**Hand-over note: 35 kV drop-out fuse cutout**

The customer, a rural power utility, protects pole transformers and branch lines. They want a single-pole outdoor drop-out fuse cutout, one a phase. When the fuse link blows, the holder must fall open by itself, so that a lineman sees the gap from the ground. He lifts the holder out with a hook stick, fits a new link with a spanner, hangs it back and closes it.

**Electrical:** 35 kV system, 40.5 kV highest, 50 Hz, 200 A continuous, 12.5 kA breaking, 200 kV impulse. Creepage to earth 31 mm per kV of highest voltage, at least 320 mm in air.

**Must fit**
- Pole bracket: takes a flat bar 44 x 12 mm on one M12 bolt, and leans the cutout 15 to 30 degrees.
- Jumpers: lugs for M8, or bare 50 mm² conductor.
- Bought links, up to 200 A: 19 mm button head, 1,100 mm long, bare 7 mm stranded tail. The link may carry at most 60 N while it stands.
- Hook stick: needs eyes of 23 mm or more.

**Handling:** opening takes 60 to 200 N on the stick, so that wind won't do it; closing takes 200 N at most. A careless pull of 250 N, outward and down, must bend nothing.

**Size:** up to 1,100 mm high over the terminals and 650 mm deep from the bracket end to the front. One man carries it up the pole: 14 kg at most.

**Environment:** sun, rain, frost and industrial dirt, for decades, with no care between faults.

**Business:** 2,400 a year, middle price. The maker is a switchgear fittings shop that works plate, strip and bronze castings. There is money for only a few dedicated moulds and dies, and assembly is by hand.

## Design

**What the brief turns into**

Creepage is 31 x 40.5 = 1,256 mm from each live end to the earthed mount. Both ends need it, because the lower terminal can be fed back from the load side.

Three mechanical cases matter: the 250 N pull, the recoil as gas leaves the tube, and the blow when the falling holder reaches its stop. I estimate 2.7 to 5.3 kN of gas thrust, about a third of it on the hinge, and 140 N·m for the blow. Both need a type test.

**One post, held by its middle**

Two posts on a steel base would also insulate both ends. Each would be about 390 mm long; with a 150 mm mounting bar behind and 120 mm of holder and rings in front, the depth reaches 660 mm. One upright post held at mid-height keeps the depth at 577 mm.

A porcelain post with a 60 mm core weighs about 8 kg even with sheds as thin as these, against 4.5 kg for a glass-epoxy rod in silicone. The rest adds over 7 kg, so porcelain breaks the 14 kg limit.

The rod is 36 mm. Steel fittings are crimped on it, and silicone is injected over the joints to keep water out. Each half has 13 sheds, 130 and 110 mm across by turns, 24 mm apart. Seven large sheds at 87 mm of surface, six small at 67, twelve gaps at 15 and about 120 of collar, waist and boot make about 1,300 mm.

**A joint that the link keeps rigid**

The holder hangs in an open hinge by a trunnion. Its tube is joined to the trunnion by a toggle pin, 18 mm outboard of the pivot and 34 mm above it. While that joint is rigid, the holder stays up. Once it is free, the trunnion turns about 69 degrees under the upright tube, and the pin ends nearly 5 mm below the pivot. The cap sinks over 38 mm and needs 34 to clear the side jaws.

The link's tail could hold this joint directly. But 80 N of contact force on 18 mm, plus about 0.5 N·m from the lower contact, is nearly 2 N·m. On the 25 mm from toggle pin to tube axis, the tail would carry about 80 N, over the permitted 60.

So a small sprung lever, the flipper, latches a tooth on the bottom ferrule, and the tail only holds the flipper. Its spring gives about 0.87 N·m when armed; on the tail's net arm of 21.5 mm, that is 40 N. When the element melts, the flipper turns 90 degrees, frees the toggle and throws the tail out.

**Catching and keeping the cap**

The upper contact is a 40 x 2 mm beryllium copper leaf with an embossed socket, pressed down by a coil spring under a stainless hood. The cap's dome snaps into the socket. Two phosphor bronze jaws, backed by a steel spring, hold the cap sideways, and a rigid vee 1 mm behind it stops overtravel. The estimated contact force is 80 N. Guide hooks of 8 mm rod flank the top of the holder.

**Keeping 200 A out of the hinge**

Current could cross the pivots, but they are loose in bare bronze pockets that weather. Instead, cams on the silvered trunnion wipe onto a forked beryllium copper contact, which is clamped straight to the lower strap. Its two fingers give 67 mm², or 3 A/mm². A 1 mm stainless leaf backs them. The straps are 30 x 4 mm copper, at 1.7 A/mm².

**Lifting out, but not while closed**

The pivots are 13 mm with flats 8 mm apart. The hinge's throats are 10.4 mm wide, so the flats pass only from 135 to 165 degrees of swing, where I expect the holder to hang on a leaning bracket. Closed, the flatted pivot measures 12 mm across the throat and can't leave.

**Tube, link and tail**

The tube is glass-epoxy, 30 mm outside, wound on an arc-quenching fibre liner with a 15 mm bore. The link's button sits on the top ferrule under an M24 cap. The vent below is 17 mm, smaller than the 20 mm liner, which therefore stays in. The tail runs round a curved saddle on the flipper and through a groove in the trunnion to an M8 stud. Saddle and groove have a radius of 14 mm, twice the tail's diameter.

**Spending the tooling money**

Dedicated tools go mainly to the silicone housing and the forged end caps. Arms, straps, hood, jaws and flat springs are cut from plate and strip, and most are bent, which asks for fair bend radii and holes clear of the bends. Hinge, ferrules, pull sleeve and trunnion are sand-cast aluminium bronze; patterns are cheap, but shapes need draft and milling stock where parts meet. The cap is turned brass. Screws, rivets, pins, washers and the link are bought.

**Order of assembly**

1. Weld tongue to sleeve and hooks to upper arm; galvanise.
2. Crimp sleeve and end caps on the rod; mould the housing.
3. Screw on the arms, straps and jaws; bolt the hinge up over its contact; fit the terminals.
4. Bond and pin the collars on the tube; add trunnion and flipper; fit the link and clamp its tail.
5. Bolt on leaf, spring and hood; hang the holder in and swing it up until its cap snaps in.

**Check against the brief**

- Creepage: met, about 1,300 mm against 1,256.
- Air to the mount: met, about 385 mm from the end caps and 360 from the fuse tube, against 320.
- 200 A: to be tested. The bought tail has 28 mm² and runs at 7.1 A/mm², so a heat run must confirm it inside this tube.
- 12.5 kA and 200 kV impulse: to be tested.
- Falling open: to be tested. The drive is estimated at only 1.2 times friction when the joints are very rough.
- Bracket and jumpers: met, with a 44 x 12 mm tongue, and two M8 studs and a clamp plate at each end. The studs leave 22 mm between them for a bare conductor of about 9 mm.
- Links: met for 19 mm heads; the way to the clamp and round its stud takes about 950 of the 1,100 mm. Links with 25.4 mm heads don't fit.
- Pull on the link: not shown, 40 N from the spring against 60. The toggle's push on the latch adds about 16 N if nothing rubs there, and less with friction. That makes up to 56 N, so the scatter of spring and contact force must be worked out, and the flipper spring weakened if they pass 60.
- Hook-stick eyes: met, 26 mm at the trunnion and 31 mm in the rings, against 23.
- Opening and closing force: to be tested; estimates run from 80 to 152 N and from 68 to 155 N.
- 250 N pull: the tongue holds. At its bolt hole, 145 N·m on 732 mm³ is 198 MPa, and the cutout's weight adds about 50, against a yield of 355. The cast ring, estimated at 135 MPa, is to be tested.
- Size: met, 964 mm high against 1,100 and 577 mm deep against 650.
- Mass: met, 12 kg against 14.
- Decades outdoors: to be tested.
- Price: not costed; moulds, castings and silvering must be priced before release.

Weak spots that stay open: the opening blow is undamped and puts 305 MPa on the lower arm's bolt hole, against 355. If the test shows a harder blow, the hinge needs a buffer or the arm more thickness. The top of the falling holder swings about 340 mm behind the insulator's axis, so the bracket must leave room there; the utility has yet to tell us how much its poles allow. A jumper that pulls more than about 170 N across the upper stud takes the copper lug past 0.6 of its yield; we must ask for the real pull, and thicken the lug if it is higher.

design.py (build123d, millimetres) builds the pieces and their assembly, and ends with product, the parts list, where each made piece names the folder of its shop programs. Its other words: bodies: what moves as one, the first standing still; joins: how the copies of a body hold; joints: a tree, each at 0 in the pose drawn; after: joints that move first; holds_by: the pair that keeps a setting, or hand, or load; stops: copies that meet at the end of a range; followers: pushed along until they touch; springs: their two ends; cables: drawn only; order: each copy with the way it comes from, and how far; show: about six seconds of the product at work; stands: false if it is held, hung or bolted down; mounted: what a wall, door or bench holds; tube: a soft hose that may be pinched shut; flexes: a piece that bends as the hinge; bends: pressed aside as the other moves; in_place: wound, tied or threaded where it sits; yearly: how many are made in a year; spec: the ratings, loads, sizes and flows of such a product; turn: leaves its place by turning; tools: tool points with their payload; harnesses: wires and cables with their ends, holds and runs, cut to length. Part 1 of 2:

FILE: design.py
"""35 kV, 200 A outdoor drop-out fuse cutout on a silicone insulator, closed and upright."""
from math import acos, atan2, cos, degrees, hypot, radians, sin, tan

from build123d import *


# Insulator; heights count from the mounting tongue
HALF = 398
ROD_D, ROD_HALF = 36, HALF - 15
SLIP_BORE, CRIMP_BORE, CRIMP_D = ROD_D + 0.4, ROD_D - 0.08, 47.6  # the fittings slide on, and dies close bands of their barrels
TRUNK_D, WAIST_D, NECK_D = 43, 56, 57
COLLAR_D, COLLAR_END_D, COLLAR_Z = 69, 66, 365
SHED_D, SHEDS, SHED_PITCH = (130, 110), 13, 24
SHED_START = 43, -50
SHED_RIM, SHED_TOP, SHED_UNDER = 2.4, 7, 2.2
PAD_D, RIM_H = 64, 6
HEAD_D, HEAD_H, BARREL_D, END_CAP_H = 60, 20, 48, 60  # end cap under the rubber
PAD_CIRCLE, PAD_TAP, PAD_DRILL = 48, 12, 15
SLEEVE_L, SLEEVE_BAND, END_BAND = 70, 24, 36  # the sleeve is crimped on each side of the weld
TONGUE_L, TONGUE_T = 196, 12
TONGUE_W, TONGUE_HOLE = 44, 13.5  # ISO 273 hole for an M12 bracket bolt
BOOT_L, BOOT_W, BOOT_T = 68, 52, 18
CLEAR = {4: 4.5, 6: 6.6, 8: 9}  # ISO 273, medium
RIVET_PLAY = 0.2
DRAFT = 2

# Fuse holder
TUBE_X, TUBE_D = 303, 30
LINER_D, BORE = 20, 15
FERRULE_D, SOCKET_D, EDGE = 35, TUBE_D + 0.2, 0.5
FOOT_Z, FOOT_H = -441, 42
LIP_T, VENT_D, VENT_EDGE = 3, 17, 1  # the bottom ferrule's lip seats the tube, keeps the liner in and takes the opening blow
FERRULE_Z, FERRULE_H, SHOULDER_D = 317, 29, 29
SOCKET_H, THREAD_D, THREAD_PITCH, THREAD_H, RELIEF, RELIEF_D = 25, 24, 1.5, 24, 3.15, 21.7  # M24 x 1.5, 6G on 6g
NECK_H = 9  # the thread begins above the ring, which a lathe tool must clear
TUBE_Z = FOOT_Z + LIP_T
TUBE_L = FERRULE_Z + SOCKET_H - TUBE_Z
PULL_H, PULL_RING_Z, PULL_WEB_Z, TOP_RING_Z, TOP_WEB_Z = 45, 11, 15, 14.5, 11.5
RING_X, RING_BORE, RING_WALL, RING_W, WEB_H = 58, 31, 4, 9, 15
PIN_D, PIN_L, PIN_X = 3, 24, TUBE_D / 2
PULL_PIN_Z, FOOT_PIN_Z = 22, 7
TOP_PIN_Z = 9  # behind the guide hook
CAP_D, CAP_H, CAP_TOP = 30, 35, 382
CAP_AF, CAP_FLAT_H, CAP_RELIEF_D = 27, 9, THREAD_D + 0.5
BUTTON_D, BUTTON_T, LINK_L = 19, 3, 180  # metric 11 to 36 kV links have this head from 50 to 200 A
STEM_D, STEM_L, SHEATH_D, SHEATH_BORE, SHEATH_Z = 8, 45, 12, 10, 20  # the link's stem and auxiliary tube
ELEMENT_D, ELEMENT_L, CONNECTOR_D, CONNECTOR_L = 3, 40, 9.5, 30  # the element, and the connector that is crimped on the tail
FLIP_DRAW, DRAW = 40, 70  # the parted tail runs out so far as the flipper flies, and as the toggle folds too
SEAT_Z = FERRULE_Z + FERRULE_H + THREAD_H
CAP_DEPTH = SEAT_Z + BUTTON_T - CAP_TOP + CAP_H
DIMPLE_D, DIMPLE_H, LATCH_FLANK = 12, 3, 30  # the rim of the leaf's socket seats on the cap's dome at this slope
LATCH_R = DIMPLE_D / 2 + DIMPLE_H
DOME_R = LATCH_R / sin(radians(LATCH_FLANK))
DOME_H, DOME_FOOT = DOME_R * (1 - cos(radians(LATCH_FLANK))), (CAP_D / 2 - LATCH_R) * tan(radians(LATCH_FLANK))

# Arms and straps; heights count outward from the end cap's face
ARM_T, ARM_W, ARM_R, LEG_X, LOWER_ARM_L, LOWER_ARM_W = 8, 44, 18, 242, 214, 52
STRAP_T, STRAP_W = 4, 30
LUG_X, LUG_TOP, LUG_END, LUG_PITCH = 8, 84, 15, 30  # two M8 studs for cable lugs
LUG_Z = [LUG_TOP - LUG_END - i * LUG_PITCH for i in (0, 1)]
PLATE_L = 66
HOOD_X, HOOD_L, HOOD_W, HOOD_H, HOOD_T, HOOD_CORNER = 166, 155, 50, 20, 2, 10
HOOD_BOLTS, NECK_HOLE = (181, 205), 9  # square, for the neck of DIN 603 M8
LEAF_T, LEAF_W, LEAF_ROOT, LEAF_DIP, LEAF_RAMP = 2, 40, 228, 32, 36
LEAF_R = [6, 6, 20]  # the ramp's foot flattens as the contact force builds up
LEAF_PRESET = 4, 3  # degrees at root and knee: the free socket hangs 7 lower, and presses with 80 N as the frame gives
STOP_T, STOP_W, STOP_Z, STOP_VEE, STOP_GAP = 2, 24, 9.5, 50, 1  # a vee behind the cap centres it and stops overtravel
SPRING_D, SPRING_WIRE, SPRING_COILS, SPRING_FREE, SEAT_RIVET = 23.5, 2.5, 4, 40, 10
JAW_Z, JAW_T, JAW_W, JAW_R, JAW_VEE, JAW_FLARE, JAW_SCREW_Y, JAW_RIVET = -44, 0.8, 12, 2, 15, 34, 6.5, 5
JAW_TIP_D = 20  # the blade is narrower behind its spring, so that the cap drops clear of it
BACK_T, BACK_W, BACK_R, BITE = 0.8, 16, 3.2, 0.2
HOOK_D, HOOK_R, HOOK_Z = 8, 12, -72
HOOK_ROOT, HOOK_REACH, HOOK_SPREAD, HOOK_RISE = 19, 50, 37, 28
STRAP_Z, LEAF_Z = ARM_T + STRAP_T / 2, ARM_T + STRAP_T + LEAF_T / 2
HOOD_TOP = ARM_T + STRAP_T + LEAF_T + HOOD_T
CONTACT_Z = CAP_TOP - HALF + LEAF_T / 2
SPRING_L = LEAF_Z - CONTACT_Z
JAW_X = LEG_X + BACK_T + STRAP_T

# Hinge and trunnion; places count from the pivot
PIVOT_X, PIVOT_Z, PIVOT_D = 260, -456, 13
POCKET_R, SLOT_X, HORN_X, HORN_Z = 6.6, -15, 13.5, 31
SHOULDER = (0, 10), (8, 26)  # the step on the horn is sloped, so that a pivot slides off it
PIVOT_AF, THROAT_W, THROAT_L, THROAT_WAY = 8, 10.4, 14, 135  # the throat leaves the shoulder over the pivot's crown
HANG = 150  # the flats pass the throat within 15 degrees of this swing, where the holder hangs on a leaning cutout
FLAT_WAY = THROAT_WAY + HANG - 180
CHEEK_Y, CHEEK_T, FLARE_Y, FLARE_Z = 34, 10, 40, (7, 18)  # the cheeks open upward and lead the hub in
STRAP_FACE, SEAT_T, SEAT_W, HINGE_BOLT_X = -PIVOT_Z - HALF - ARM_T - STRAP_T, 8, STRAP_W + 0.3, 201
SEAT_X, KEY_L, KEY_T, FORK_ROOM = (-79, -43.5), 12, 5, 1.5  # the bridge under the arm, keyed on the strap
FINGER_T, FINGER_W, FINGER_Y, FINGER_R, FINGER_BACK_T = 2.5, 13.5, 19.5, 5, 1  # the ferrule passes between the fingers
FORK_X, FINGER_DIP, FINGER_SLANT, FINGER_KNEE, FINGER_L = (-64.5, -48), 80, 42, 28, 30
SLIT_L, SLIT_W, FINGER_LEAD = 14, 2, 4  # two contact spots a finger
FINGER_PRESET = 5, 7  # degrees at the knee of contact and backing spring: the cam bends a finger 2 mm, with 50 N
SEAT_TOP, HINGE_TOP = STRAP_FACE - FINGER_T - FINGER_BACK_T, STRAP_FACE + 3
SWING, BUFFER_X = 220, (46.5, 52)  # the falling holder swings past plumb until its lip meets a cross wall
HUB_R, CAM_H, CAM_R, CAM_LAG = 8.5, 12, 3, 30  # the contact cams stop short of their crest, and so help the toggle fold
HUB_Y, HUB_EDGE, PIVOT_Y = CHEEK_Y - 0.7, 1.5, CHEEK_Y + CHEEK_T + 4
BODY_Y, BODY_BACK, BODY_FRONT, BODY_FOOT, BODY_TOP = 17, -25, 11, -13.5, 21
BEVEL_WAY, BEVEL, BEVEL_Y = 50, (11, 24), 11  # the body's sides lead in between the fingers
GAP_W, GAP_R, ROOF_Z = 23, 4, 8.5  # room for the flipper
EYE, EYE_BORE, EYE_Y, EYE_SLOPE = (-9.5, 34.5), 26, 6, 68
EAR_X, EAR_R, EAR_Y, EAR_GAP, KNUCKLE_R = 25, 7.5, 12, 13.2, 6.5
TOGGLE_PIN, KNUCKLE_BORE, EAR_BORE = 6, 5.98, 6.1  # an ISO 2338 m6 pin, tight in the knuckle, runs in both reamed ears
TOGGLE = Vector(TUBE_X - PIVOT_X - EAR_X, 34)
EAR_Z, EAR_ROOT = PIVOT_Z + TOGGLE.Y - FOOT_Z, FERRULE_D / 2 + 0.2
RIM = EAR_X - FERRULE_D / 2, FOOT_H - EAR_Z  # the ferrule's rim, which lands on the eye as the toggle folds
FOLD = EYE_SLOPE + degrees(acos(KNUCKLE_R / hypot(*RIM)) - atan2(RIM[1], RIM[0]))
HEEL_T, TOOTH_T, TOOTH_Z, CATCH_H, CATCH_PLAY = 5, 5, 5, 3.5, 0.3  # the flipper's hooks latch a tooth on the ferrule's heel
LATCH_STOCK = 2  # milled off the tooth and off its seat on the trunnion
HEEL_X, TOOTH_L = PIVOT_X + BODY_FRONT - TUBE_X, FOOT_Z - PIVOT_Z - TOOTH_Z
CATCH_X, CATCH_Z = BODY_FRONT + TOOTH_T + CATCH_PLAY, TOOTH_Z - 0.5
TAIL_D, TAIL_X, TAIL_Z = 7, -21, 9  # the tail of a 200 A link lies round a stud, in a cup that its washer closes
TAIL_MM2, TAIL_L, TAIL_BEND = 28, 783, 2 * TAIL_D  # its section, its taut length from connector to clamp, and its least inner radius
GROOVE, GROOVE_Y, GROOVE_D = Vector(TAIL_X + TAIL_BEND - 0.2, 3), 7, 10  # leads it round the trunnion's foot, clockwise onto the stud
LOOP_R, LOOP_W, LOOP_T, LOOP_LEG = 8.2, 8, 4.5, 12  # the strands as the washer flattens them
TAIL_WASHER, TAIL_WASHER_T, CUP_D, STUD_L, STUD_IN, TAIL_TAP, TAIL_DRILL = 24, 2, 25, 30, 10.5, 13, 16
FLIP, FLIPPER_T, FLIPPER_R, FLIPPER_W, FLIPPER_L, FLIPPER_Z = 90, 1.5, 2, 22, 33, -10
FLIPPER_PIN, FLIPPER_PIN_L, ARBOR_D, ARBOR_BORE, ARBOR_L = 4, 40, 10.5, 4.5, 18
FLIPPER_HOLE = FLIPPER_PIN + 0.3
SADDLE_W, SADDLE_WRAP, SADDLE_LEG, SADDLE_SLIT = 12, 80, 2, 1.5  # the tail bears on a curved tongue between the flipper's prongs
SADDLE = Vector(FLIPPER_L - TAIL_BEND, FLIPPER_Z + TAIL_BEND)
COIL_WIRE, COIL_R, COIL_PITCH, COIL_TURNS, COIL_LEG = 2, 7, 2.05, 7.5, 10

UP, DOWN = (Align.CENTER, Align.CENTER, Align.MIN), (Align.CENTER, Align.CENTER, Align.MAX)
SIDES = -1, 1


def ray(length, angle):
    return Vector(length, 0).rotate(Axis.Z, angle)


# Centre lines of the bent pieces, from corner to corner
ARM_PATH = [(0, ARM_T / 2), (LEG_X - ARM_T / 2, ARM_T / 2), (LEG_X - ARM_T / 2, HOOK_Z - 6)]
LUG_PATH = [(LUG_X + STRAP_T / 2, LUG_TOP), (LUG_X + STRAP_T / 2, STRAP_Z)]
UPPER_STRAP_PATH = LUG_PATH + [(JAW_X - STRAP_T / 2, STRAP_Z), (JAW_X - STRAP_T / 2, JAW_Z - JAW_W / 2)]
UPPER_STRAP_R = [STRAP_T, ARM_R + ARM_T]
LOWER_STRAP_PATH = LUG_PATH + [(LOWER_ARM_L, STRAP_Z)]
RAMP_FOOT = Vector(TUBE_X + 22, CONTACT_Z)
LEAF_PATH = [(HOOD_X + 2, LEAF_Z), (LEAF_ROOT, LEAF_Z), (LEAF_ROOT + SPRING_L / tan(radians(LEAF_DIP)), CONTACT_Z),
             RAMP_FOOT, RAMP_FOOT + ray(31, LEAF_RAMP)]
VEE = Vector(TUBE_X - JAW_X, (CAP_D / 2 + JAW_T / 2 - BITE) / cos(radians(JAW_VEE)))
THROAT = VEE + ray(13, -JAW_VEE)
JAW_EYE = THROAT + ray(36, JAW_FLARE)
JAW_PATH = [(JAW_T / 2, 0.1), (JAW_T / 2, STRAP_W / 2), (16, STRAP_W / 2), VEE - ray(29, JAW_VEE), VEE, THROAT, JAW_EYE]
BACK_TIP = TUBE_X - LEG_X + 1, VEE.Y + (JAW_T + BACK_T) / 2 - BITE
BACK_PATH = [(BACK_TIP[0], -BACK_TIP[1]), (BACK_T / 2, -19.5), (BACK_T / 2, 19.5), BACK_TIP]
HOOK_HALF = [(0, HOOK_ROOT, 0), (HOOK_REACH, HOOK_SPREAD, 0), (HOOK_REACH, HOOK_SPREAD, HOOK_RISE)]
HOOK_PATH = [(x, -y, z) for x, y, z in reversed(HOOK_HALF)] + HOOK_HALF
STOP_ROOT = TUBE_X - JAW_X - STOP_GAP - CAP_D / 2 / sin(radians(STOP_VEE))
STOP_NOTCH = [(0, 0), ray(STOP_W, -STOP_VEE), ray(STOP_W, STOP_VEE)]
STOP_PATH = [(JAW_T + STOP_T / 2, -JAW_W / 2), (JAW_T + STOP_T / 2, STOP_Z), (STOP_ROOT + 9, STOP_Z)]
FLIPPER_SIDE = [(0, FLIPPER_Z), (FLIPPER_L, FLIPPER_Z), (FLIPPER_L, -4), (23, -2), (CATCH_X + 3, TOOTH_Z + CATCH_H),
                (CATCH_X, TOOTH_Z + CATCH_H), (CATCH_X, CATCH_Z), (8, CATCH_Z), (2.5, 6), (-2.5, 6), (-6, 2.5), (-6, -2.5), (0, -5.5)]
SADDLE_REACH = (TAIL_BEND - FLIPPER_T / 2) * tan(radians(SADDLE_WRAP / 2))
SADDLE_KNEE = Vector(SADDLE.X + SADDLE_REACH, FLIPPER_Z + FLIPPER_T / 2)
SADDLE_PATH = [(0, SADDLE_KNEE.Y), SADDLE_KNEE, SADDLE_KNEE + ray(SADDLE_REACH + SADDLE_LEG, SADDLE_WRAP)]
NOTCHES = [(PIN_X, FOOT_PIN_Z - LIP_T), (-PIN_X, FERRULE_Z - PULL_H + PULL_PIN_Z - TUBE_Z), (-PIN_X, FERRULE_Z + TOP_PIN_Z - TUBE_Z)]


def channel_path(width, web_z, edge_z):
    return [(-width / 2, edge_z), (-width / 2, web_z), (width / 2, web_z), (width / 2, edge_z)]


def finger_path(depth):
    """A leaf that lies `depth` under the lower strap, and runs down behind the trunnion's cam."""
    knee = ray(CAM_H + depth, 270 - FINGER_SLANT) - ray(FINGER_KNEE + depth * tan(radians(FINGER_DIP - FINGER_SLANT) / 2), -FINGER_SLANT)
    z = STRAP_FACE - depth
    return [(SEAT_X[0], z), (knee.X - (z - knee.Y) / tan(radians(FINGER_DIP)), z), knee, knee + ray(FINGER_L, -FINGER_SLANT)]


def leg_spread(seat):
    """How far a leg of the torsion spring opens until its tip bears on a face `seat` from the axis."""
    outer = COIL_R + COIL_WIRE / 2
    return degrees(atan2(COIL_LEG, outer) - acos(seat / hypot(COIL_LEG, outer)))


HOOD_PATH = channel_path(HOOD_W - HOOD_T, HOOD_TOP - HOOD_T / 2, HOOD_TOP - HOOD_H)
FLIPPER_PATH = channel_path(FLIPPER_W - FLIPPER_T, FLIPPER_Z + FLIPPER_T / 2, ROOF_Z)
FINGER_PATH, FINGER_BACK_PATH = finger_path(FINGER_T / 2), finger_path(FINGER_T + FINGER_BACK_T / 2)
FINGER_BENDS, FINGER_BACK_BENDS = [FINGER_R, FINGER_R], [FINGER_R - FINGER_BACK_T, FINGER_R + FINGER_T]
COIL_WRAP = 360 * COIL_TURNS - leg_spread(ROOF_Z) - leg_spread(-FLIPPER_Z - FLIPPER_T)
COIL_H = COIL_PITCH * COIL_WRAP / 360


def strip(path, thick, width, radii, plane=Plane.XZ):
    """Sheet bent along a centre line, with one inside radius for each corner."""
    with BuildPart() as sheet:
        with BuildSketch(plane):
            with BuildLine():
                FilletPolyline(path, radius=[r + thick / 2 for r in radii])
            trace(line_width=thick)
        extrude(amount=width / 2, both=True)
    return sheet.part


def turned(*profile):
    with BuildPart() as part:
        with BuildSketch(Plane.XZ):
            Polygon(*profile, align=None)
        revolve(axis=Axis.Z)
    return part.part


def tube(outside, inside, length):
    return turned((inside / 2, 0), (outside / 2, 0), (outside / 2, length), (inside / 2, length))


# ---- Insulator

def make_core_rod():
    with BuildPart() as rod:
        Cylinder(ROD_D / 2, 2 * ROD_HALF)
    return rod.part


def crimp(fitting, length, *starts):
    with BuildPart() as closed:
        add(fitting)
        with Locations([(0, 0, z) for z in starts]):
            Cylinder(BARREL_D / 2, length, align=UP, mode=Mode.SUBTRACT)
            Cylinder(CRIMP_D / 2, length, align=UP)
            Cylinder(CRIMP_BORE / 2, length, align=UP, mode=Mode.SUBTRACT)
    return closed.part


def make_end_cap(crimped=True):
    with BuildPart() as cap:
        for d, h in (PAD_D, RIM_H), (HEAD_D, HEAD_H), (BARREL_D, END_CAP_H):
            Cylinder(d / 2, h, align=DOWN)
        with Locations((0, 0, ROD_HALF - HALF)):
            Cylinder(SLIP_BORE / 2, END_CAP_H, align=DOWN, mode=Mode.SUBTRACT)
        with PolarLocations(PAD_CIRCLE / 2, 4):  # M6
            Hole(3, PAD_TAP)
            Hole(2.5, PAD_DRILL)
    return crimp(cap.part, END_BAND, -END_CAP_H) if crimped else cap.part


def make_centre_sleeve(crimped=True):
    sleeve = tube(BARREL_D, SLIP_BORE, SLEEVE_L)
    return crimp(sleeve, SLEEVE_BAND, 0, SLEEVE_L - SLEEVE_BAND) if crimped else sleeve


def make_mounting_tongue():
    with BuildPart() as tongue:
        with BuildSketch():
            with Locations((TONGUE_W / 2 - TONGUE_L, 0)):
                Rectangle(TONGUE_L - TONGUE_W / 2 - 12, TONGUE_W, align=(Align.MIN, Align.CENTER))
                Circle(TONGUE_W / 2)
                Circle(TONGUE_HOLE / 2, mode=Mode.SUBTRACT)
            Circle(BARREL_D / 2, mode=Mode.SUBTRACT)  # saddle on the sleeve
        extrude(amount=TONGUE_T / 2, both=True)
    return tongue.part


def shed(d):
    with BuildPart() as disc:
        with BuildSketch(Plane.XZ):
            with BuildLine():
                r, top, under = TRUNK_D / 2, SHED_TOP + 4, -SHED_UNDER - 4
                FilletPolyline((r, under), (r, -SHED_UNDER), (d / 2, -SHED_RIM / 2), (d / 2, SHED_RIM / 2),
                               (r, SHED_TOP), (r, top), radius=[3, 1, 1, 3])
                Polyline((r, top), (0, top), (0, under), (r, under))
            make_face()
        revolve(axis=Axis.Z)
    return disc.part


def make_housing():
    sheds, end = [shed(d) for d in SHED_D], HALF - RIM_H
    cap = crimp(turned((0, -END_CAP_H), (BARREL_D / 2, -END_CAP_H), (BARREL_D / 2, -HEAD_H), (HEAD_D / 2, -HEAD_H), (HEAD_D / 2, 0), (0, 0)),
                END_BAND, -END_CAP_H)
    sleeve = crimp(Cylinder(BARREL_D / 2, SLEEVE_L), SLEEVE_BAND, -SLEEVE_L / 2, SLEEVE_L / 2 - SLEEVE_BAND)
    with BuildPart() as boot:
        Box(BOOT_L, BOOT_W, BOOT_T, align=(Align.MAX, Align.CENTER, Align.CENTER))
        fillet(boot.edges(), 3.5)
    with BuildPart() as housing:
        Cylinder(TRUNK_D / 2, 2 * end)
        with Locations((0, 0, SHED_START[1])):
            Cylinder(WAIST_D / 2, SHED_START[0] - SHED_START[1], align=UP)
        add(boot.part)
        for start, way, turn in (SHED_START[0], 1, Rot()), (SHED_START[1], -1, Rot(180, 0, 0)):
            add([Pos(0, 0, start + way * i * SHED_PITCH) * sheds[i % 2] for i in range(SHEDS)])
            last = abs(start) + (SHEDS - 1) * SHED_PITCH
            add(turn * turned((0, last), (NECK_D / 2, last), (NECK_D / 2, COLLAR_Z - 1), (COLLAR_D / 2 - 1, COLLAR_Z),
                              (COLLAR_D / 2, COLLAR_Z + 2), (COLLAR_END_D / 2, end), (0, end)))
            add(turn * Pos(0, 0, HALF) * cap, mode=Mode.SUBTRACT)
        Cylinder(ROD_D / 2, 2 * ROD_HALF, mode=Mode.SUBTRACT)
        add([sleeve, make_mounting_tongue()], mode=Mode.SUBTRACT)
    return housing.part


# ---- Arms, straps and terminals

def arm(flat_bar, bolts):
    with BuildPart() as bar:
        add(flat_bar)
        Cylinder(PAD_D / 2, ARM_T, align=UP)
        with PolarLocations(PAD_CIRCLE / 2, 4):
            Hole(CLEAR[6] / 2)
        with Locations([(x, 0) for x in bolts]):
            Hole(CLEAR[8] / 2)
    return bar.part


def make_upper_arm():
    with BuildPart() as bar:
        add(arm(strip(ARM_PATH, ARM_T, ARM_W, [ARM_R]), HOOD_BOLTS))
        with Locations(Plane.YZ.offset(LEG_X)), Locations([(s * JAW_SCREW_Y, JAW_Z) for s in SIDES]):
            Hole(CLEAR[4] / 2, ARM_T)
    return bar.part


def make_lower_arm():
    return arm(Box(LOWER_ARM_L, LOWER_ARM_W, ARM_T, align=(Align.MIN, Align.CENTER, Align.MIN)), [HINGE_BOLT_X])


def strap(path, radii):
    with BuildPart() as bar:
        add(strip(path, STRAP_T, STRAP_W, radii))
        with Locations(Plane.YZ.offset(LUG_X)), Locations([(0, z) for z in LUG_Z]):
            Hole(CLEAR[8] / 2, STRAP_T)
        with Locations((PAD_CIRCLE / 2, 0, STRAP_Z)):
            Hole(CLEAR[6] / 2, STRAP_T)
    return bar.part


def make_upper_strap():
    with BuildPart() as bar:
        add(strap(UPPER_STRAP_PATH, UPPER_STRAP_R))
        with Locations([(x, 0, STRAP_Z) for x in HOOD_BOLTS]):
            Box(NECK_HOLE, NECK_HOLE, STRAP_T, mode=Mode.SUBTRACT)
        with Locations(Plane.YZ.offset(JAW_X)), Locations([(s * JAW_SCREW_Y, JAW_Z) for s in SIDES]):
            Hole(CLEAR[4] / 2, STRAP_T)
    return bar.part


def make_lower_strap():
    with BuildPart() as bar:
        add(strap(LOWER_STRAP_PATH, [STRAP_T]))
        with Locations((HINGE_BOLT_X, 0, STRAP_Z)):
            Hole(CLEAR[8] / 2, STRAP_T)
    return bar.part


def make_clamp_plate():
    with BuildPart() as plate:
        with BuildSketch():
            RectangleRounded(STRAP_W, PLATE_L, 2, align=(Align.CENTER, Align.MAX))
            with Locations([(0, z - LUG_TOP) for z in LUG_Z]):
                Circle(CLEAR[8] / 2, mode=Mode.SUBTRACT)
        extrude(amount=STRAP_T)
    return plate.part


# ---- Upper contact

def make_guide_hooks():
    with BuildPart() as hooks:
        with BuildLine() as path:
            FilletPolyline(HOOK_PATH, radius=HOOK_R)
        with BuildSketch(Plane(HOOK_PATH[0])):
            Circle(HOOK_D / 2)
        sweep(path=path.wire())
    return hooks.part


def make_hood():
    with BuildPart() as hood:
        add(strip(HOOD_PATH, HOOD_T, HOOD_L, [HOOD_T] * 2, Plane.YZ.offset(HOOD_X + HOOD_L / 2)))
        fillet(hood.edges().filter_by(Axis.Y).group_by(Axis.Z)[0], HOOD_CORNER)
        with Locations([(x, 0, HOOD_TOP) for x in HOOD_BOLTS]):
            Box(NECK_HOLE, NECK_HOLE, HOOD_T, align=DOWN, mode=Mode.SUBTRACT)
        with Locations((TUBE_X, 0, HOOD_TOP)):
            Hole((SEAT_RIVET + RIVET_PLAY) / 2)
    return hood.part


def make_contact_leaf():
    with BuildPart() as leaf:
        add(strip(LEAF_PATH, LEAF_T, LEAF_W, LEAF_R))
        for side, mode in (1, Mode.ADD), (-1, Mode.SUBTRACT):  # embossed socket, which also centres the spring
            with Locations((TUBE_X, 0, CONTACT_Z + side * LEAF_T / 2)):
                Cone(DIMPLE_D / 2 + DIMPLE_H, DIMPLE_D / 2, DIMPLE_H, align=UP, mode=mode)
        with Locations([(x, 0, LEAF_Z) for x in HOOD_BOLTS]):
            Box(NECK_HOLE, NECK_HOLE, LEAF_T, mode=Mode.SUBTRACT)
    return leaf.part


def make_contact_spring():
    return tube(SPRING_D, SPRING_D - 2 * SPRING_WIRE, SPRING_L)


JAW_TIP = Pos(JAW_EYE.X, 0, JAW_EYE.Y) * Rot(0, -JAW_FLARE, 0)


def make_side_jaw():
    with BuildPart() as jaw:
        add(strip(JAW_PATH, JAW_T, JAW_W, [JAW_R] * 5))
        with Locations(JAW_TIP):
            Cylinder(JAW_TIP_D / 2, JAW_T)
            Hole((JAW_RIVET + RIVET_PLAY) / 2, JAW_T)
        with Locations(Plane.YZ), Locations((0, JAW_SCREW_Y)):
            Hole(CLEAR[4] / 2, JAW_T)
    return jaw.part


def make_jaw_spring():
    with BuildPart() as spring:
        add(strip(BACK_PATH, BACK_T, BACK_W, [BACK_R] * 2))
        with Locations(Plane.YZ), Locations([(0, s * JAW_SCREW_Y) for s in SIDES]):
            Hole(CLEAR[4] / 2, BACK_T)
    return spring.part


def make_cap_stop():
    with BuildPart() as stop:
        add(strip(STOP_PATH, STOP_T, STOP_W, [STOP_T]))
        with BuildSketch(Plane.XY.offset(STOP_Z)), Locations((STOP_ROOT, 0)):
            Polygon(*STOP_NOTCH, align=None)
        extrude(amount=STOP_T, both=True, mode=Mode.SUBTRACT)
        with Locations(Plane.YZ.offset(JAW_T)), Locations([(s * JAW_SCREW_Y, 0) for s in SIDES]):
            Hole(CLEAR[4] / 2, STOP_T)
    return stop.part


# ---- Lower contact

def cove(length, r=2):
    """A cast fillet along x, in the corner between +y and +z."""
    with BuildPart() as corner:
        with BuildSketch(Plane.YZ), Locations((r, r)):
            Rectangle(r, r, align=Align.MAX)
            Circle(r, mode=Mode.SUBTRACT)
        extrude(amount=length / 2, both=True)
    return corner.part


def keyhole():
    with BuildSketch() as pocket:
        Circle(POCKET_R)
        SlotCenterPoint(ray(THROAT_L / 2, THROAT_WAY), (0, 0), THROAT_W)
    return pocket.sketch


def make_hinge(machined=True):
    (rear, front), under = SEAT_X, SEAT_TOP - SEAT_T
    toe, back = (Vector(x, FOOT_Z - PIVOT_Z).rotate(Axis.Z, -SWING) for x in BUFFER_X)
    outline = [  # x, z, corner radius: back, slot, recoil shoulder, horn, nose, slanted edge
        (rear - 1, HINGE_TOP, 2), (-50, HINGE_TOP, 10), (SLOT_X - 1, 43, 3), (SLOT_X, 10.5, 3), (0, -4.5, 3), (*SHOULDER[0], 3),
        (*SHOULDER[1], 3), (HORN_X - 4, HORN_Z, 1.5), (HORN_X, HORN_Z, 1.5), (HORN_X, -33.5, 12), (-48, 28, 20), (rear - 1, under - 1, 3)]
    with BuildPart() as hinge:
        with BuildSketch(Plane.XZ.offset(CHEEK_Y)):
            with BuildLine():
                FilletPolyline([p[:2] for p in outline], radius=[p[2] for p in outline], close=True)
            make_face()
        extrude(amount=CHEEK_T, dir=(0, -1, 0), taper=DRAFT)
        with BuildSketch(Plane.YZ):  # flare
            Polygon((-CHEEK_Y, FLARE_Z[0]), (-CHEEK_Y, HINGE_TOP), (-FLARE_Y, HINGE_TOP), (-FLARE_Y, FLARE_Z[1]), align=None)
        extrude(amount=100, both=True, mode=Mode.SUBTRACT)
        with BuildSketch(Plane.XZ.offset(CHEEK_Y + CHEEK_T)):  # rib
            SlotCenterPoint((-29, 15), (-48, 34), 4.5)
        extrude(amount=1.5, taper=25)
        with BuildSketch(Plane.XZ):  # bridge and cross wall
            Polygon((rear, under), (back.X, under), back, toe, (front, back.Y - 2), (front, SEAT_TOP - FORK_ROOM),
                    (rear, SEAT_TOP - FORK_ROOM), align=None)
        extrude(amount=FLARE_Y)
        add(Pos(front, -FLARE_Y, (SEAT_TOP - FORK_ROOM + back.Y) / 2) * Rot(0, 90, 0) * cove(SEAT_TOP - FORK_ROOM - back.Y))
        add(Pos(back.X, -FLARE_Y / 2, under) * Rot(180, 0, 90) * cove(FLARE_Y))
        add(Pos((rear + back.X) / 2 + 5, -FLARE_Y, under) * Rot(0, 180, 0) * cove(back.X - rear - 10))
        mirror(about=Plane.XZ)
        with Locations((rear, 0, under)):  # seat and keys
            corner = Align.MIN, Align.CENTER, Align.MIN
            Box(front - rear, SEAT_W, SEAT_T, align=corner)
            Box(KEY_L, SEAT_W + 2 * KEY_T, HINGE_TOP - under, align=corner)
        if machined:
            with Locations((HINGE_BOLT_X - PIVOT_X, 0, SEAT_TOP)):
                Box(60, SEAT_W, SEAT_T, align=UP, mode=Mode.SUBTRACT)
                Hole(CLEAR[8] / 2, SEAT_T)
            extrude(Plane.XZ * keyhole(), PIVOT_Y, both=True, mode=Mode.SUBTRACT)
    return hinge.part


def fork_root():
    """What is cut away beside the stem and between the fingers."""
    with BuildSketch() as scrap:
        with Locations((FORK_X[1], 0)):
            RectangleRounded(120, 2 * FINGER_Y, 3, align=(Align.MIN, Align.CENTER))
        with Locations([(FORK_X[0], s * STRAP_W) for s in SIDES]):
            RectangleRounded(STRAP_W, STRAP_W, 2, align=(Align.MAX, Align.CENTER))
    return scrap.sketch


def fork_tips():
    """Slits and lead-ins at the fingers' ends."""
    with BuildSketch() as scrap:
        with GridLocations(0, 2 * FINGER_Y + FINGER_W, 1, 2):
            SlotOverall(2 * SLIT_L, SLIT_W)
        with GridLocations(0, 2 * FINGER_Y, 1, 2):
            Rectangle(FINGER_LEAD, FINGER_LEAD, rotation=45)
    return scrap.sketch


def fork(path, thick, radii):
    tips = Pos(path[-1].X, 0, path[-1].Y) * Rot(0, FINGER_SLANT, 0) * fork_tips()
    with BuildPart() as leaf:
        add(strip(path, thick, 2 * (FINGER_Y + FINGER_W), radii))
        extrude(fork_root(), HINGE_TOP, both=True, mode=Mode.SUBTRACT)
        extrude(tips, thick, both=True, mode=Mode.SUBTRACT)
        with Locations((HINGE_BOLT_X - PIVOT_X, 0, STRAP_FACE)):
            Hole(CLEAR[8] / 2)
    return leaf.part


def make_hinge_contact():
    """Clamped against the lower strap, so that no current crosses the bare hinge."""
    return fork(FINGER_PATH, FINGER_T, FINGER_BENDS)


def make_backing_spring():
    return fork(FINGER_BACK_PATH, FINGER_BACK_T, FINGER_BACK_BENDS)


# ---- Fuse holder

def make_fuse_tube():
    with BuildPart() as shell:
        add(tube(TUBE_D, LINER_D, TUBE_L))
        with Locations(Plane.XZ), Locations(NOTCHES):  # the cross pins' keyways, drilled through the bonded collars
            Hole(PIN_D / 2)
    return shell.part


def make_liner():
    return tube(LINER_D, BORE, TUBE_L)


def pull_ring(ring_z, web_z):
    """A hook-stick ring on a beaded web."""
    with BuildPart() as ring:
        with Locations((RING_X / 2, 0, web_z)):
            Box(RING_X, 3.5, WEB_H)
            with Locations([(0, 0, s * WEB_H / 2) for s in SIDES]):
                Cylinder(2.75, RING_X, rotation=(0, 90, 0))
        with Locations((RING_X, 0, ring_z)):
            Cylinder((RING_BORE + RING_WALL) / 2, RING_W, rotation=(90, 0, 0), mode=Mode.SUBTRACT)
        with BuildSketch(Plane.XY.offset(ring_z)), Locations((RING_X + (RING_BORE + RING_WALL) / 2, 0)):
            SlotOverall(RING_W, RING_WALL, rotation=90)
        revolve(axis=Axis((RING_X, 0, ring_z), (0, 1, 0)))
    return ring.part


def pin_boss(x, z, d):
    with BuildPart() as boss:
        with BuildSketch(Plane.XZ), Locations((x, z)):
            Circle(d / 2)
        extrude(amount=PIN_L / 2, both=True, taper=DRAFT)
    return boss.part


def make_top_ferrule(machined=True):
    root, crest, top = RELIEF_D / 2, THREAD_D / 2, FERRULE_H + THREAD_H
    with BuildPart() as ferrule:
        add(turned((0, 0), (FERRULE_D / 2, 0), (FERRULE_D / 2, FERRULE_H - 2.5), (SHOULDER_D / 2, FERRULE_H),
                   (root, FERRULE_H), (root, FERRULE_H + NECK_H), (crest, FERRULE_H + NECK_H),
                   (crest, top - crest + root), (root, top), (0, top)))
        add([pull_ring(TOP_RING_Z, TOP_WEB_Z), pin_boss(-PIN_X, TOP_PIN_Z, 7.5)])
        if machined:
            Cylinder(SOCKET_D / 2, SOCKET_H, align=UP, mode=Mode.SUBTRACT)
            Hole(BORE / 2)
            with Locations(Plane.XZ), Locations((-PIN_X, TOP_PIN_Z)):
                Hole(PIN_D / 2)
    return ferrule.part


def make_pull_sleeve(machined=True):
    with BuildPart() as sleeve:
        Cylinder(FERRULE_D / 2, PULL_H, align=UP)
        add([pull_ring(PULL_RING_Z, PULL_WEB_Z), pin_boss(-PIN_X, PULL_PIN_Z, 9)])
        if machined:
            Hole(SOCKET_D / 2)
            with Locations(Plane.XZ), Locations((-PIN_X, PULL_PIN_Z)):
                Hole(PIN_D / 2)
    return sleeve.part


def make_bottom_ferrule(machined=True):
    with BuildPart() as ferrule:
        with BuildSketch(Plane.XZ):
            with Locations((-EAR_X / 2, EAR_Z)):
                SlotCenterToCenter(EAR_X, 2 * EAR_R)
            with Locations((HEEL_X - LATCH_STOCK, HEEL_T)):  # the heel bears on the trunnion; its tooth is latched
                Rectangle(-HEEL_X - VENT_D / 2, HEEL_T + LATCH_STOCK, align=(Align.MIN, Align.MAX))
                Rectangle(TOOTH_T + 2 * LATCH_STOCK, HEEL_T + TOOTH_L + LATCH_STOCK, align=(Align.MIN, Align.MAX))
        extrude(amount=EAR_Y, both=True, taper=DRAFT)
        Cylinder(FERRULE_D / 2, FOOT_H, align=UP)
        add(pin_boss(PIN_X, FOOT_PIN_Z, 7.5))
        if machined:
            with BuildSketch(Plane.XZ), Locations((HEEL_X, 0)):
                Polygon((0, HEEL_T), (-5, HEEL_T), (-5, -20), (-HEEL_X, -20), (-HEEL_X, 0), (TOOTH_T, 0),
                        (TOOTH_T, -TOOTH_L), (0, -TOOTH_L), align=None)
            extrude(amount=EAR_Y, both=True, mode=Mode.SUBTRACT)
            with Locations((0, 0, LIP_T)):
                Cylinder(SOCKET_D / 2, FOOT_H, align=UP, mode=Mode.SUBTRACT)
            with Locations(Rot(180, 0, 0)):
                CounterSinkHole(VENT_D / 2, VENT_D / 2 + VENT_EDGE, LIP_T, 90)
            with Locations((-EAR_ROOT - EAR_X / 2, 0, EAR_Z)):
                Box(EAR_X, EAR_GAP, 2 * EAR_R + 1, mode=Mode.SUBTRACT)
            with Locations(Plane.XZ), Locations((PIN_X, FOOT_PIN_Z)):
                Hole(PIN_D / 2)
            with Locations(Plane.XZ), Locations((-EAR_X, EAR_Z)):
                Hole(EAR_BORE / 2)
    return ferrule.part


def make_cap():
    r = CAP_D / 2
    with BuildPart() as cap:
        with BuildSketch(Plane.XZ):
            with BuildLine():
                Polyline((0, CAP_H + DOME_H), (0, 0), (r - EDGE, 0), (r, EDGE), (r, CAP_H - DOME_FOOT), (LATCH_R, CAP_H))
                RadiusArc((0, CAP_H + DOME_H), (LATCH_R, CAP_H), DOME_R)
            make_face()
        revolve(axis=Axis.Z)
        Cylinder(THREAD_D / 2, CAP_DEPTH, align=UP, mode=Mode.SUBTRACT)
        with Locations((0, 0, CAP_DEPTH)):
            Cylinder(CAP_RELIEF_D / 2, RELIEF, align=DOWN, mode=Mode.SUBTRACT)
        with Locations([(0, s * (CAP_AF / 2 + r), CAP_H) for s in SIDES]):  # spanner flats
            Box(CAP_D, CAP_D, CAP_FLAT_H, align=DOWN, mode=Mode.SUBTRACT)
    return cap.part


def hub_outline():
    """A cam whose nose wipes onto the hinge contact in the last 18 degrees of closing."""
    nose, throw = 270 - FINGER_SLANT - CAM_LAG, (CAM_H - CAM_R) / cos(radians(CAM_LAG))
    flank, centre = degrees(acos((HUB_R - CAM_R) / throw)), ray(throw, nose)
    with BuildSketch() as hub:
        with BuildLine():
            tip = CenterArc(centre, CAM_R, nose - flank, 2 * flank)
            base = CenterArc((0, 0), HUB_R, nose + flank, 360 - 2 * flank)
            Line(tip @ 1, base @ 0)
            Line(base @ 1, tip @ 0)
        make_face()
    return hub.sketch


def make_trunnion(machined=True):
    brow, crown = TOGGLE + ray(KNUCKLE_R / cos(radians(EYE_SLOPE / 2)), EYE_SLOPE / 2), TAIL_Z + CUP_D / 2 + 3
    with BuildPart() as trunnion:
        with BuildSketch(Plane.XZ) as body:
            Polygon((BODY_BACK, crown), (BODY_BACK, -2), (-14, BODY_FOOT), (6, BODY_FOOT), (BODY_FRONT + LATCH_STOCK, -6),
                    (BODY_FRONT + LATCH_STOCK, BODY_TOP), (-13, BODY_TOP), (-19, crown), align=None)
            fillet(body.vertices(), 1.5)
        extrude(amount=BODY_Y, taper=DRAFT)
        with BuildSketch(Plane.XY.rotated((0, -BEVEL_WAY, 0))):
            Polygon((BEVEL[0], -BODY_Y), (BEVEL[1], -BODY_Y), (BEVEL[1], -BEVEL_Y), align=None)
        extrude(amount=40, both=True, mode=Mode.SUBTRACT)
        with BuildSketch(Plane.XZ):  # lifting eye and knuckle
            with BuildLine():
                FilletPolyline((10.5, BODY_TOP - 2), (brow.X, 29), brow, brow + ray(44, EYE_SLOPE + 90), (-32, 35),
                               (-21, BODY_TOP - 2), radius=[2, KNUCKLE_R, KNUCKLE_R, 12, 6, 2], close=True)
            make_face()
        extrude(amount=EYE_Y, taper=DRAFT)
        with Locations(Plane.XZ), Locations(EYE):
            Cone(EYE_BORE / 2, EYE_BORE / 2 + EYE_Y * tan(radians(DRAFT)), EYE_Y, align=UP, mode=Mode.SUBTRACT)
        extrude(Plane.XZ * hub_outline(), HUB_Y)
        chamfer(trunnion.faces().sort_by(Axis.Y)[0].edges(), HUB_EDGE)
        with BuildSketch(Plane.XZ):  # flatted pivot
            Circle(PIVOT_D / 2)
            Rectangle(2 * PIVOT_D, PIVOT_AF, rotation=FLAT_WAY, mode=Mode.INTERSECT)
        extrude(amount=PIVOT_Y)
        mirror(about=Plane.XZ)
        if machined:
            with Locations((BODY_FRONT, 0, BODY_TOP)):  # seat of the ferrule's heel
                Box(LATCH_STOCK, 2 * BODY_Y, BODY_TOP - BODY_FOOT, align=(Align.MIN, Align.CENTER, Align.MAX), mode=Mode.SUBTRACT)
            with BuildSketch(Plane.XY.offset(ROOF_Z)), Locations((FLIPPER_Z, 0)):  # its back wall is the flipper's anvil
                RectangleRounded(40, GAP_W, GAP_R, align=(Align.MIN, Align.CENTER))
            extrude(amount=-30, mode=Mode.SUBTRACT)
            with BuildSketch(Plane.YZ.offset(TAIL_X)):
                SlotCenterPoint((0, 0), (0, TAIL_Z), CUP_D)
            extrude(amount=-10, mode=Mode.SUBTRACT)
            with BuildSketch(Plane.XY.offset(GROOVE.Y)), Locations((GROOVE.X - TAIL_BEND - GROOVE_D / 2, GROOVE_Y)):
                Circle(GROOVE_D / 2)
            revolve(axis=Axis((GROOVE.X, 0, GROOVE.Y), (0, -1, 0)), revolution_arc=90, mode=Mode.SUBTRACT)
            with Locations(Plane.XZ):
                Hole(FLIPPER_PIN / 2)
                with Locations(TOGGLE):
                    Hole(KNUCKLE_BORE / 2)
            with Locations(Plane.YZ.offset(TAIL_X)), Locations((0, TAIL_Z)):  # M8
                Hole(4, TAIL_TAP)
                Hole(3.4, TAIL_DRILL)
    return trunnion.part


def saddle_gap():
    """What is open between the flipper's prongs, with a round-ended relief on each side of the tongue."""
    with BuildSketch() as gap:
        with Locations((SADDLE.X, 0)):
            Rectangle(FLIPPER_L, SADDLE_W + SADDLE_SLIT, align=(Align.MIN, Align.CENTER))
            with Locations([(-SADDLE_SLIT, s * (SADDLE_W + SADDLE_SLIT) / 2) for s in SIDES]):
                SlotOverall(FLIPPER_L, SADDLE_SLIT, align=(Align.MIN, Align.CENTER))
    return gap.sketch


def make_flipper():
    with BuildPart() as flipper:
        add(strip(FLIPPER_PATH, FLIPPER_T, 2 * FLIPPER_L, [FLIPPER_R] * 2, Plane.YZ))
        with BuildSketch(Plane.XZ):
            Polygon(*FLIPPER_SIDE, align=None)
            Circle(FLIPPER_HOLE / 2, mode=Mode.SUBTRACT)
        extrude(amount=FLIPPER_W, both=True, mode=Mode.INTERSECT)
        extrude(saddle_gap(), FLIPPER_Z, mode=Mode.SUBTRACT)
        add(strip(SADDLE_PATH, FLIPPER_T, SADDLE_W, [TAIL_BEND - FLIPPER_T]))
    return flipper.part


def make_spring_arbor():
    return tube(ARBOR_D, ARBOR_BORE, ARBOR_L)


def make_flipper_spring():
    with BuildPart() as spring:
        with BuildLine() as wire:
            coil = Helix(COIL_PITCH, COIL_H, COIL_R, center=(0, 0, -COIL_H / 2))
            leg = Line(coil @ 0 - ray(COIL_LEG, 90), coil @ 0)
            Line(coil @ 1, coil @ 1 + ray(COIL_LEG, 90 + COIL_WRAP))
        with BuildSketch(Plane(leg @ 0, z_dir=leg % 0)):
            Circle(COIL_WIRE / 2)
        sweep(path=wire.wire())
    return spring.part


# ---- Bought parts

HEXAGON = {4: (7, 2.8, 3.2), 6: (10, 4, 5.2), 8: (13, 5.3, 6.8)}  # across flats, head height, nut height
CONICAL = {6: (14, 1.5), 8: (18, 2)}  # DIN 6796 washers, pressed flat: outside, thickness
WASHER_T = 1.5


def hexagon(af, height):
    with BuildPart() as head:
        with BuildSketch():
            RegularPolygon(af / 2, 6, major_radius=False)
        extrude(amount=height)
        Cone(0.475 * af + 1.7 * height, 0.475 * af, height, align=UP, mode=Mode.INTERSECT)
    return head.part


def shank(d, length):
    return turned((0, -length), (d / 2 - 0.6, -length), (d / 2, 0.6 - length), (d / 2, 0), (0, 0))


def make_bolt(d, length):
    return hexagon(*HEXAGON[d][:2]) + shank(d, length)


def make_nut(d):
    return hexagon(*HEXAGON[d][::2]) - Cylinder(d / 2, 2 * d)


def make_lock_nut(d):
    af, _, height = HEXAGON[d]
    return make_nut(d) + Pos(0, 0, height) * tube(0.94 * af, d, 1.8)


def make_pin(d, length):
    with BuildPart() as pin:
        Cylinder(d / 2, length, align=UP)
        chamfer(pin.edges().filter_by(GeomType.CIRCLE), 0.6)
    return pin.part


def make_carriage_bolt():
    with BuildPart() as bolt:
        with BuildSketch(Plane.XZ):
            with BuildLine():
                Polyline((0, 4.5), (0, 0), (10, 0))
                TangentArc((0, 4.5), (10, 0), tangent=(1, 0))
            make_face()
        revolve(axis=Axis.Z)
        Box(8, 8, 5, align=DOWN)
        add(shank(8, 40))
    return bolt.part


def make_washer(d, outside, thick):
    return tube(outside, d + 0.4, thick)


def make_spring_pin(d, length):
    # As driven into its hole; it is sold 0.3 to 0.7 larger
    return tube(d + 0.04, 0.6 * d, length) - Pos(0, -d / 2) * Box(0.12 * d, d, length, align=UP)


def make_rivet(d, grip):
    with BuildPart() as rivet:
        with BuildSketch(Plane.XZ):
            with BuildLine():
                r, h = 0.875 * d, 0.6 * d
                TangentArc((0, h), (r, 0), tangent=(1, 0))
                Polyline((r, 0), (d / 2, 0), (d / 2, -grip), (r, -grip))
                TangentArc((0, -grip - h), (r, -grip), tangent=(1, 0))
                Line((0, h), (0, -grip - h))
            make_face()
        revolve(axis=Axis.Z)
    return rivet.part


def make_fuse_link():
    """Button, stem and the auxiliary tube round the element."""
    return turned((0, -STEM_L), (SHEATH_BORE / 2, -STEM_L), (SHEATH_BORE / 2, -LINK_L), (SHEATH_D / 2, -LINK_L), (SHEATH_D / 2, -SHEATH_Z),
                  (STEM_D / 2, -SHEATH_Z), (STEM_D / 2, 0), (BUTTON_D / 2, 0), (BUTTON_D / 2, BUTTON_T), (0, BUTTON_T))


def make_link_element():
    """The part of the link that leaves with the tail when it blows."""
    with BuildPart() as element:
        Cylinder(CONNECTOR_D / 2, CONNECTOR_L, align=UP)
        Cylinder(ELEMENT_D / 2, CONNECTOR_L + ELEMENT_L, align=UP)
    return element.part


def make_tail_loop():
    """The clamped end of the link's tail."""
    with BuildPart() as loop:
        with BuildLine() as path:
            turn = CenterArc((0, 0), LOOP_R, 0, 180)
            for end in turn @ 0, turn @ 1:
                Line(end, end - (0, LOOP_LEG))
        with BuildSketch(Plane.XZ), Locations((LOOP_R, 0)):
            SlotOverall(LOOP_W, LOOP_T)
        sweep(path=path.wire())
    return loop.part

# ---- Places

MID = HALF + LUG_TOP
CENTRE = Pos(0, 0, MID)
TOP, BOTTOM = Pos(0, 0, MID + HALF), Pos(0, 0, MID - HALF) * Rot(180, 0, 0)
PIVOT, HOLDER = Pos(PIVOT_X, 0, MID + PIVOT_Z), Pos(TUBE_X, 0, MID)
TO_RIGHT, TO_LEFT, TO_FRONT, OVER = Rot(0, 90, 0), Rot(0, -90, 0), Rot(90, 0, 0), Rot(180, 0, 0)
ENDS = TOP, BOTTOM
PAD_SCREWS = [end * Rot(0, 0, a) * Pos(PAD_CIRCLE / 2, 0, ARM_T + (STRAP_T if a == 0 else 0)) for end in ENDS for a in range(0, 360, 90)]
STUDS = [end * Pos(LUG_X, 0, z) for end in ENDS for z in LUG_Z]
NUT_SEATS = [stud * Pos(STRAP_T, 0, 0) * TO_RIGHT for stud in STUDS]
NUT_SEATS += [TOP * Pos(x, 0, 0) * OVER for x in HOOD_BOLTS] + [BOTTOM * Pos(HINGE_BOLT_X, 0, 0) * OVER]
JAWS = [TOP * Pos(JAW_X, 0, JAW_Z) * Rot(-90 * s, 0, 0) for s in SIDES]
CONNECTOR = HOLDER * Pos(0, 0, SEAT_Z - STEM_L - ELEMENT_L - CONNECTOR_L)
TAIL_CLAMP = PIVOT * Pos(TAIL_X - LOOP_T, 0, TAIL_Z) * TO_LEFT
TAIL_LOOP = PIVOT * Pos(TAIL_X - LOOP_T / 2, 0, TAIL_Z) * Plane.YZ.location
CONICAL_SEATS = [seat * Pos(0, 0, WASHER_T) for seat in NUT_SEATS] + [TAIL_CLAMP * Pos(0, 0, TAIL_WASHER_T)]

if __name__ == "__main__":
    end_cap, plate, jaw = make_end_cap(), make_clamp_plate(), make_side_jaw()
    pad_screw, stud, jaw_screw, nut, small_nut = make_bolt(6, 20), make_bolt(8, 30), make_bolt(4, 25), make_nut(8), make_lock_nut(4)
    washer, conical, pad_washer = make_washer(8, 18, WASHER_T), make_washer(8, *CONICAL[8]), make_washer(6, *CONICAL[6])
    rivet, pin = make_rivet(JAW_RIVET, JAW_T), make_spring_pin(PIN_D, PIN_L)
    assembly = Compound(children=[
        CENTRE * make_core_rod(),  # Core rod-1
        CENTRE * Pos(0, 0, -SLEEVE_L / 2) * make_centre_sleeve(),  # Centre sleeve-1
        CENTRE * make_mounting_tongue(),  # Mounting tongue-1
        *[end * end_cap for end in ENDS],  # End cap
        CENTRE * make_housing(),  # Housing-1
        TOP * make_upper_arm(),  # Upper arm-1
        TOP * Pos(LEG_X + HOOK_D / 2, 0, HOOK_Z) * make_guide_hooks(),  # Guide hooks-1
        TOP * make_upper_strap(),  # Upper strap-1
        BOTTOM * make_lower_arm(),  # Lower arm-1
        BOTTOM * make_lower_strap(),  # Lower strap-1
        *[place * pad_washer for place in PAD_SCREWS],  # Arm washer
        *[place * Pos(0, 0, CONICAL[6][1]) * pad_screw for place in PAD_SCREWS],  # Arm screw
        *[end * Pos(LUG_X - STRAP_T, 0, LUG_TOP) * Plane.YZ.location * plate for end in ENDS],  # Clamp plate
        *[place * Pos(-STRAP_T, 0, 0) * TO_LEFT * stud for place in STUDS],  # Terminal bolt
        *[place * washer for place in NUT_SEATS],  # Washer
        *[place * conical for place in CONICAL_SEATS],  # Conical washer
        *[place * Pos(0, 0, CONICAL[8][1]) * nut for place in CONICAL_SEATS],  # Nut
        TOP * make_contact_leaf(),  # Contact leaf-1
        HOLDER * Pos(0, 0, CAP_TOP + LEAF_T) * make_contact_spring(),  # Contact spring-1
        TOP * make_hood(),  # Hood-1
        TOP * Pos(TUBE_X, 0, HOOD_TOP) * make_rivet(SEAT_RIVET, HOOD_T),  # Seat rivet-1
        *[TOP * Pos(x, 0, HOOD_TOP) * make_carriage_bolt() for x in HOOD_BOLTS],  # Hood bolt
        TOP * Pos(LEG_X, 0, JAW_Z) * TO_FRONT * make_jaw_spring(),  # Jaw spring-1
        *[place * jaw for place in JAWS],  # Side jaw
        *[place * JAW_TIP * Pos(0, 0, JAW_T / 2) * rivet for place in JAWS],  # Arcing rivet
        TOP * Pos(JAW_X, 0, JAW_Z) * make_cap_stop(),  # Cap stop-1
        *[place * Pos(JAW_T + STOP_T, 0, JAW_SCREW_Y) * TO_RIGHT * jaw_screw for place in JAWS],  # Jaw screw
        *[place * Pos(LEG_X - ARM_T - JAW_X, 0, JAW_SCREW_Y) * TO_LEFT * small_nut for place in JAWS],  # Jaw nut
        PIVOT * make_hinge(),  # Hinge-1
        PIVOT * Pos(HINGE_BOLT_X - PIVOT_X, 0, SEAT_TOP - SEAT_T) * OVER * make_bolt(8, 40),  # Hinge bolt-1
        PIVOT * make_hinge_contact(),  # Hinge contact-1
        PIVOT * make_backing_spring(),  # Backing spring-1
        HOLDER * Pos(0, 0, TUBE_Z) * make_fuse_tube(),  # Fuse tube-1
        HOLDER * Pos(0, 0, TUBE_Z) * make_liner(),  # Liner-1
        HOLDER * Pos(0, 0, FERRULE_Z) * make_top_ferrule(),  # Top ferrule-1
        HOLDER * Pos(0, 0, FERRULE_Z - PULL_H) * make_pull_sleeve(),  # Pull sleeve-1
        HOLDER * Pos(0, 0, FOOT_Z) * make_bottom_ferrule(),  # Bottom ferrule-1
        *[HOLDER * Pos(x, PIN_L / 2, TUBE_Z + z) * TO_FRONT * pin for x, z in NOTCHES],  # Cross pin
        HOLDER * Pos(0, 0, SEAT_Z) * make_fuse_link(),  # Fuse link-1
        CONNECTOR * make_link_element(),  # Link element-1
        HOLDER * Pos(0, 0, CAP_TOP - CAP_H) * make_cap(),  # Cap-1
        PIVOT * make_trunnion(),  # Trunnion-1
        PIVOT * Pos(TOGGLE.X, EAR_Y, TOGGLE.Y) * TO_FRONT * make_pin(TOGGLE_PIN, 2 * EAR_Y),  # Toggle pin-1
        PIVOT * Pos(TAIL_X + STUD_IN - STUD_L, 0, TAIL_Z) * TO_LEFT * shank(8, STUD_L),  # Tail stud-1
        TAIL_LOOP * make_tail_loop(),  # Tail loop-1
        TAIL_CLAMP * make_washer(8, TAIL_WASHER, TAIL_WASHER_T),  # Tail washer-1
        PIVOT * make_flipper(),  # Flipper-1
        PIVOT * TO_FRONT * Rot(0, 0, 90 + leg_spread(ROOF_Z)) * make_flipper_spring(),  # Flipper spring-1
        PIVOT * Pos(0, ARBOR_L / 2, 0) * TO_FRONT * make_spring_arbor(),  # Spring arbor-1
        PIVOT * Pos(0, FLIPPER_PIN_L / 2, 0) * TO_FRONT * make_spring_pin(FLIPPER_PIN, FLIPPER_PIN_L),  # Flipper pin-1
    ])


def point(place, x=0, y=0, z=0):
    return list((place * Pos(x, y, z)).position)


def tail_on(centre, angle, y):
    """The middle of the tail where it lies on the saddle or in the groove."""
    at = centre + ray(TAIL_BEND + TAIL_D / 2, angle)
    return point(PIVOT, at.X, y, at.Y)


def copies(name, *numbers):
    return [f"{name}-{n}" for n in numbers]


def put(names, way, travel):
    return {"put": [names] if isinstance(names, str) else names, "from": way, "travel": travel}


def nuts_on(way, *numbers):
    return [put(copies(name, *numbers), way, 35) for name in ("Washer", "Conical washer", "Nut")]


def bought(name, material, grams, finish="stainless steel", **more):
    return {"bought": name, "material": material, "finish": finish, "grams": grams, **more}


def thread(male, d, pitch, start, end):
    return {"threads": [{"male": male, "d": d, "pitch": pitch, "from": [0, 0, start], "to": [0, 0, end]}]}


RIGHT, LEFT, BACK, FRONT, ABOVE, BELOW = [1, 0, 0], [-1, 0, 0], [0, 1, 0], [0, -1, 0], [0, 0, 1], [0, 0, -1]
SLAM, PRESS = -degrees(STOP_GAP / (HALF + JAW_Z + STOP_Z - PIVOT_Z)), -degrees((TOOTH_Z - CATCH_Z) / CATCH_X)  # overtravel of holder and flipper
A2 = {"material": "stainless steel 304", "finish": "stainless steel"}
AMPS, LINK = 200, "expulsion fuse link 35 kV 200 A, 19 mm button head, 7 mm stranded tail, 1100 long"
MADE = [  # material, finish, pieces
    ("pultruded GRP", "#c9cf9a plastic", ["Core rod"]),
    ("silicone HTV", "#7d8ba0 plastic", ["Housing"]),
    ("mild steel S235", "zinc steel", ["End cap", "Centre sleeve"]),
    ("structural steel S355", "zinc steel", ["Mounting tongue", "Upper arm", "Lower arm", "Guide hooks"]),
    ("copper ETP", "tin", ["Upper strap", "Lower strap", "Clamp plate"]),
    ("beryllium copper", "silver", ["Contact leaf", "Hinge contact"]),  # C17510 strip, bought mill-hardened
    ("phosphor bronze", "phosphor bronze", ["Side jaw"]),
    ("stainless steel 304", "stainless steel", ["Hood", "Flipper", "Cap stop", "Spring arbor"]),
    ("stainless spring steel 301", "stainless steel", ["Jaw spring", "Backing spring", "Flipper spring", "Contact spring"]),
    ("bronze CuAl10", "brass", ["Hinge", "Top ferrule", "Pull sleeve", "Bottom ferrule"]),
    ("bronze CuAl10", "silver", ["Trunnion"]),
    ("brass C360", "silver", ["Cap"]),
    ("insulation winding", "#93a9dc paint", ["Fuse tube"]),  # glass cloth and epoxy
    ("insulation winding", "#8a4a3a plastic", ["Liner"])]  # arc-quenching fibre, melamine and epoxy
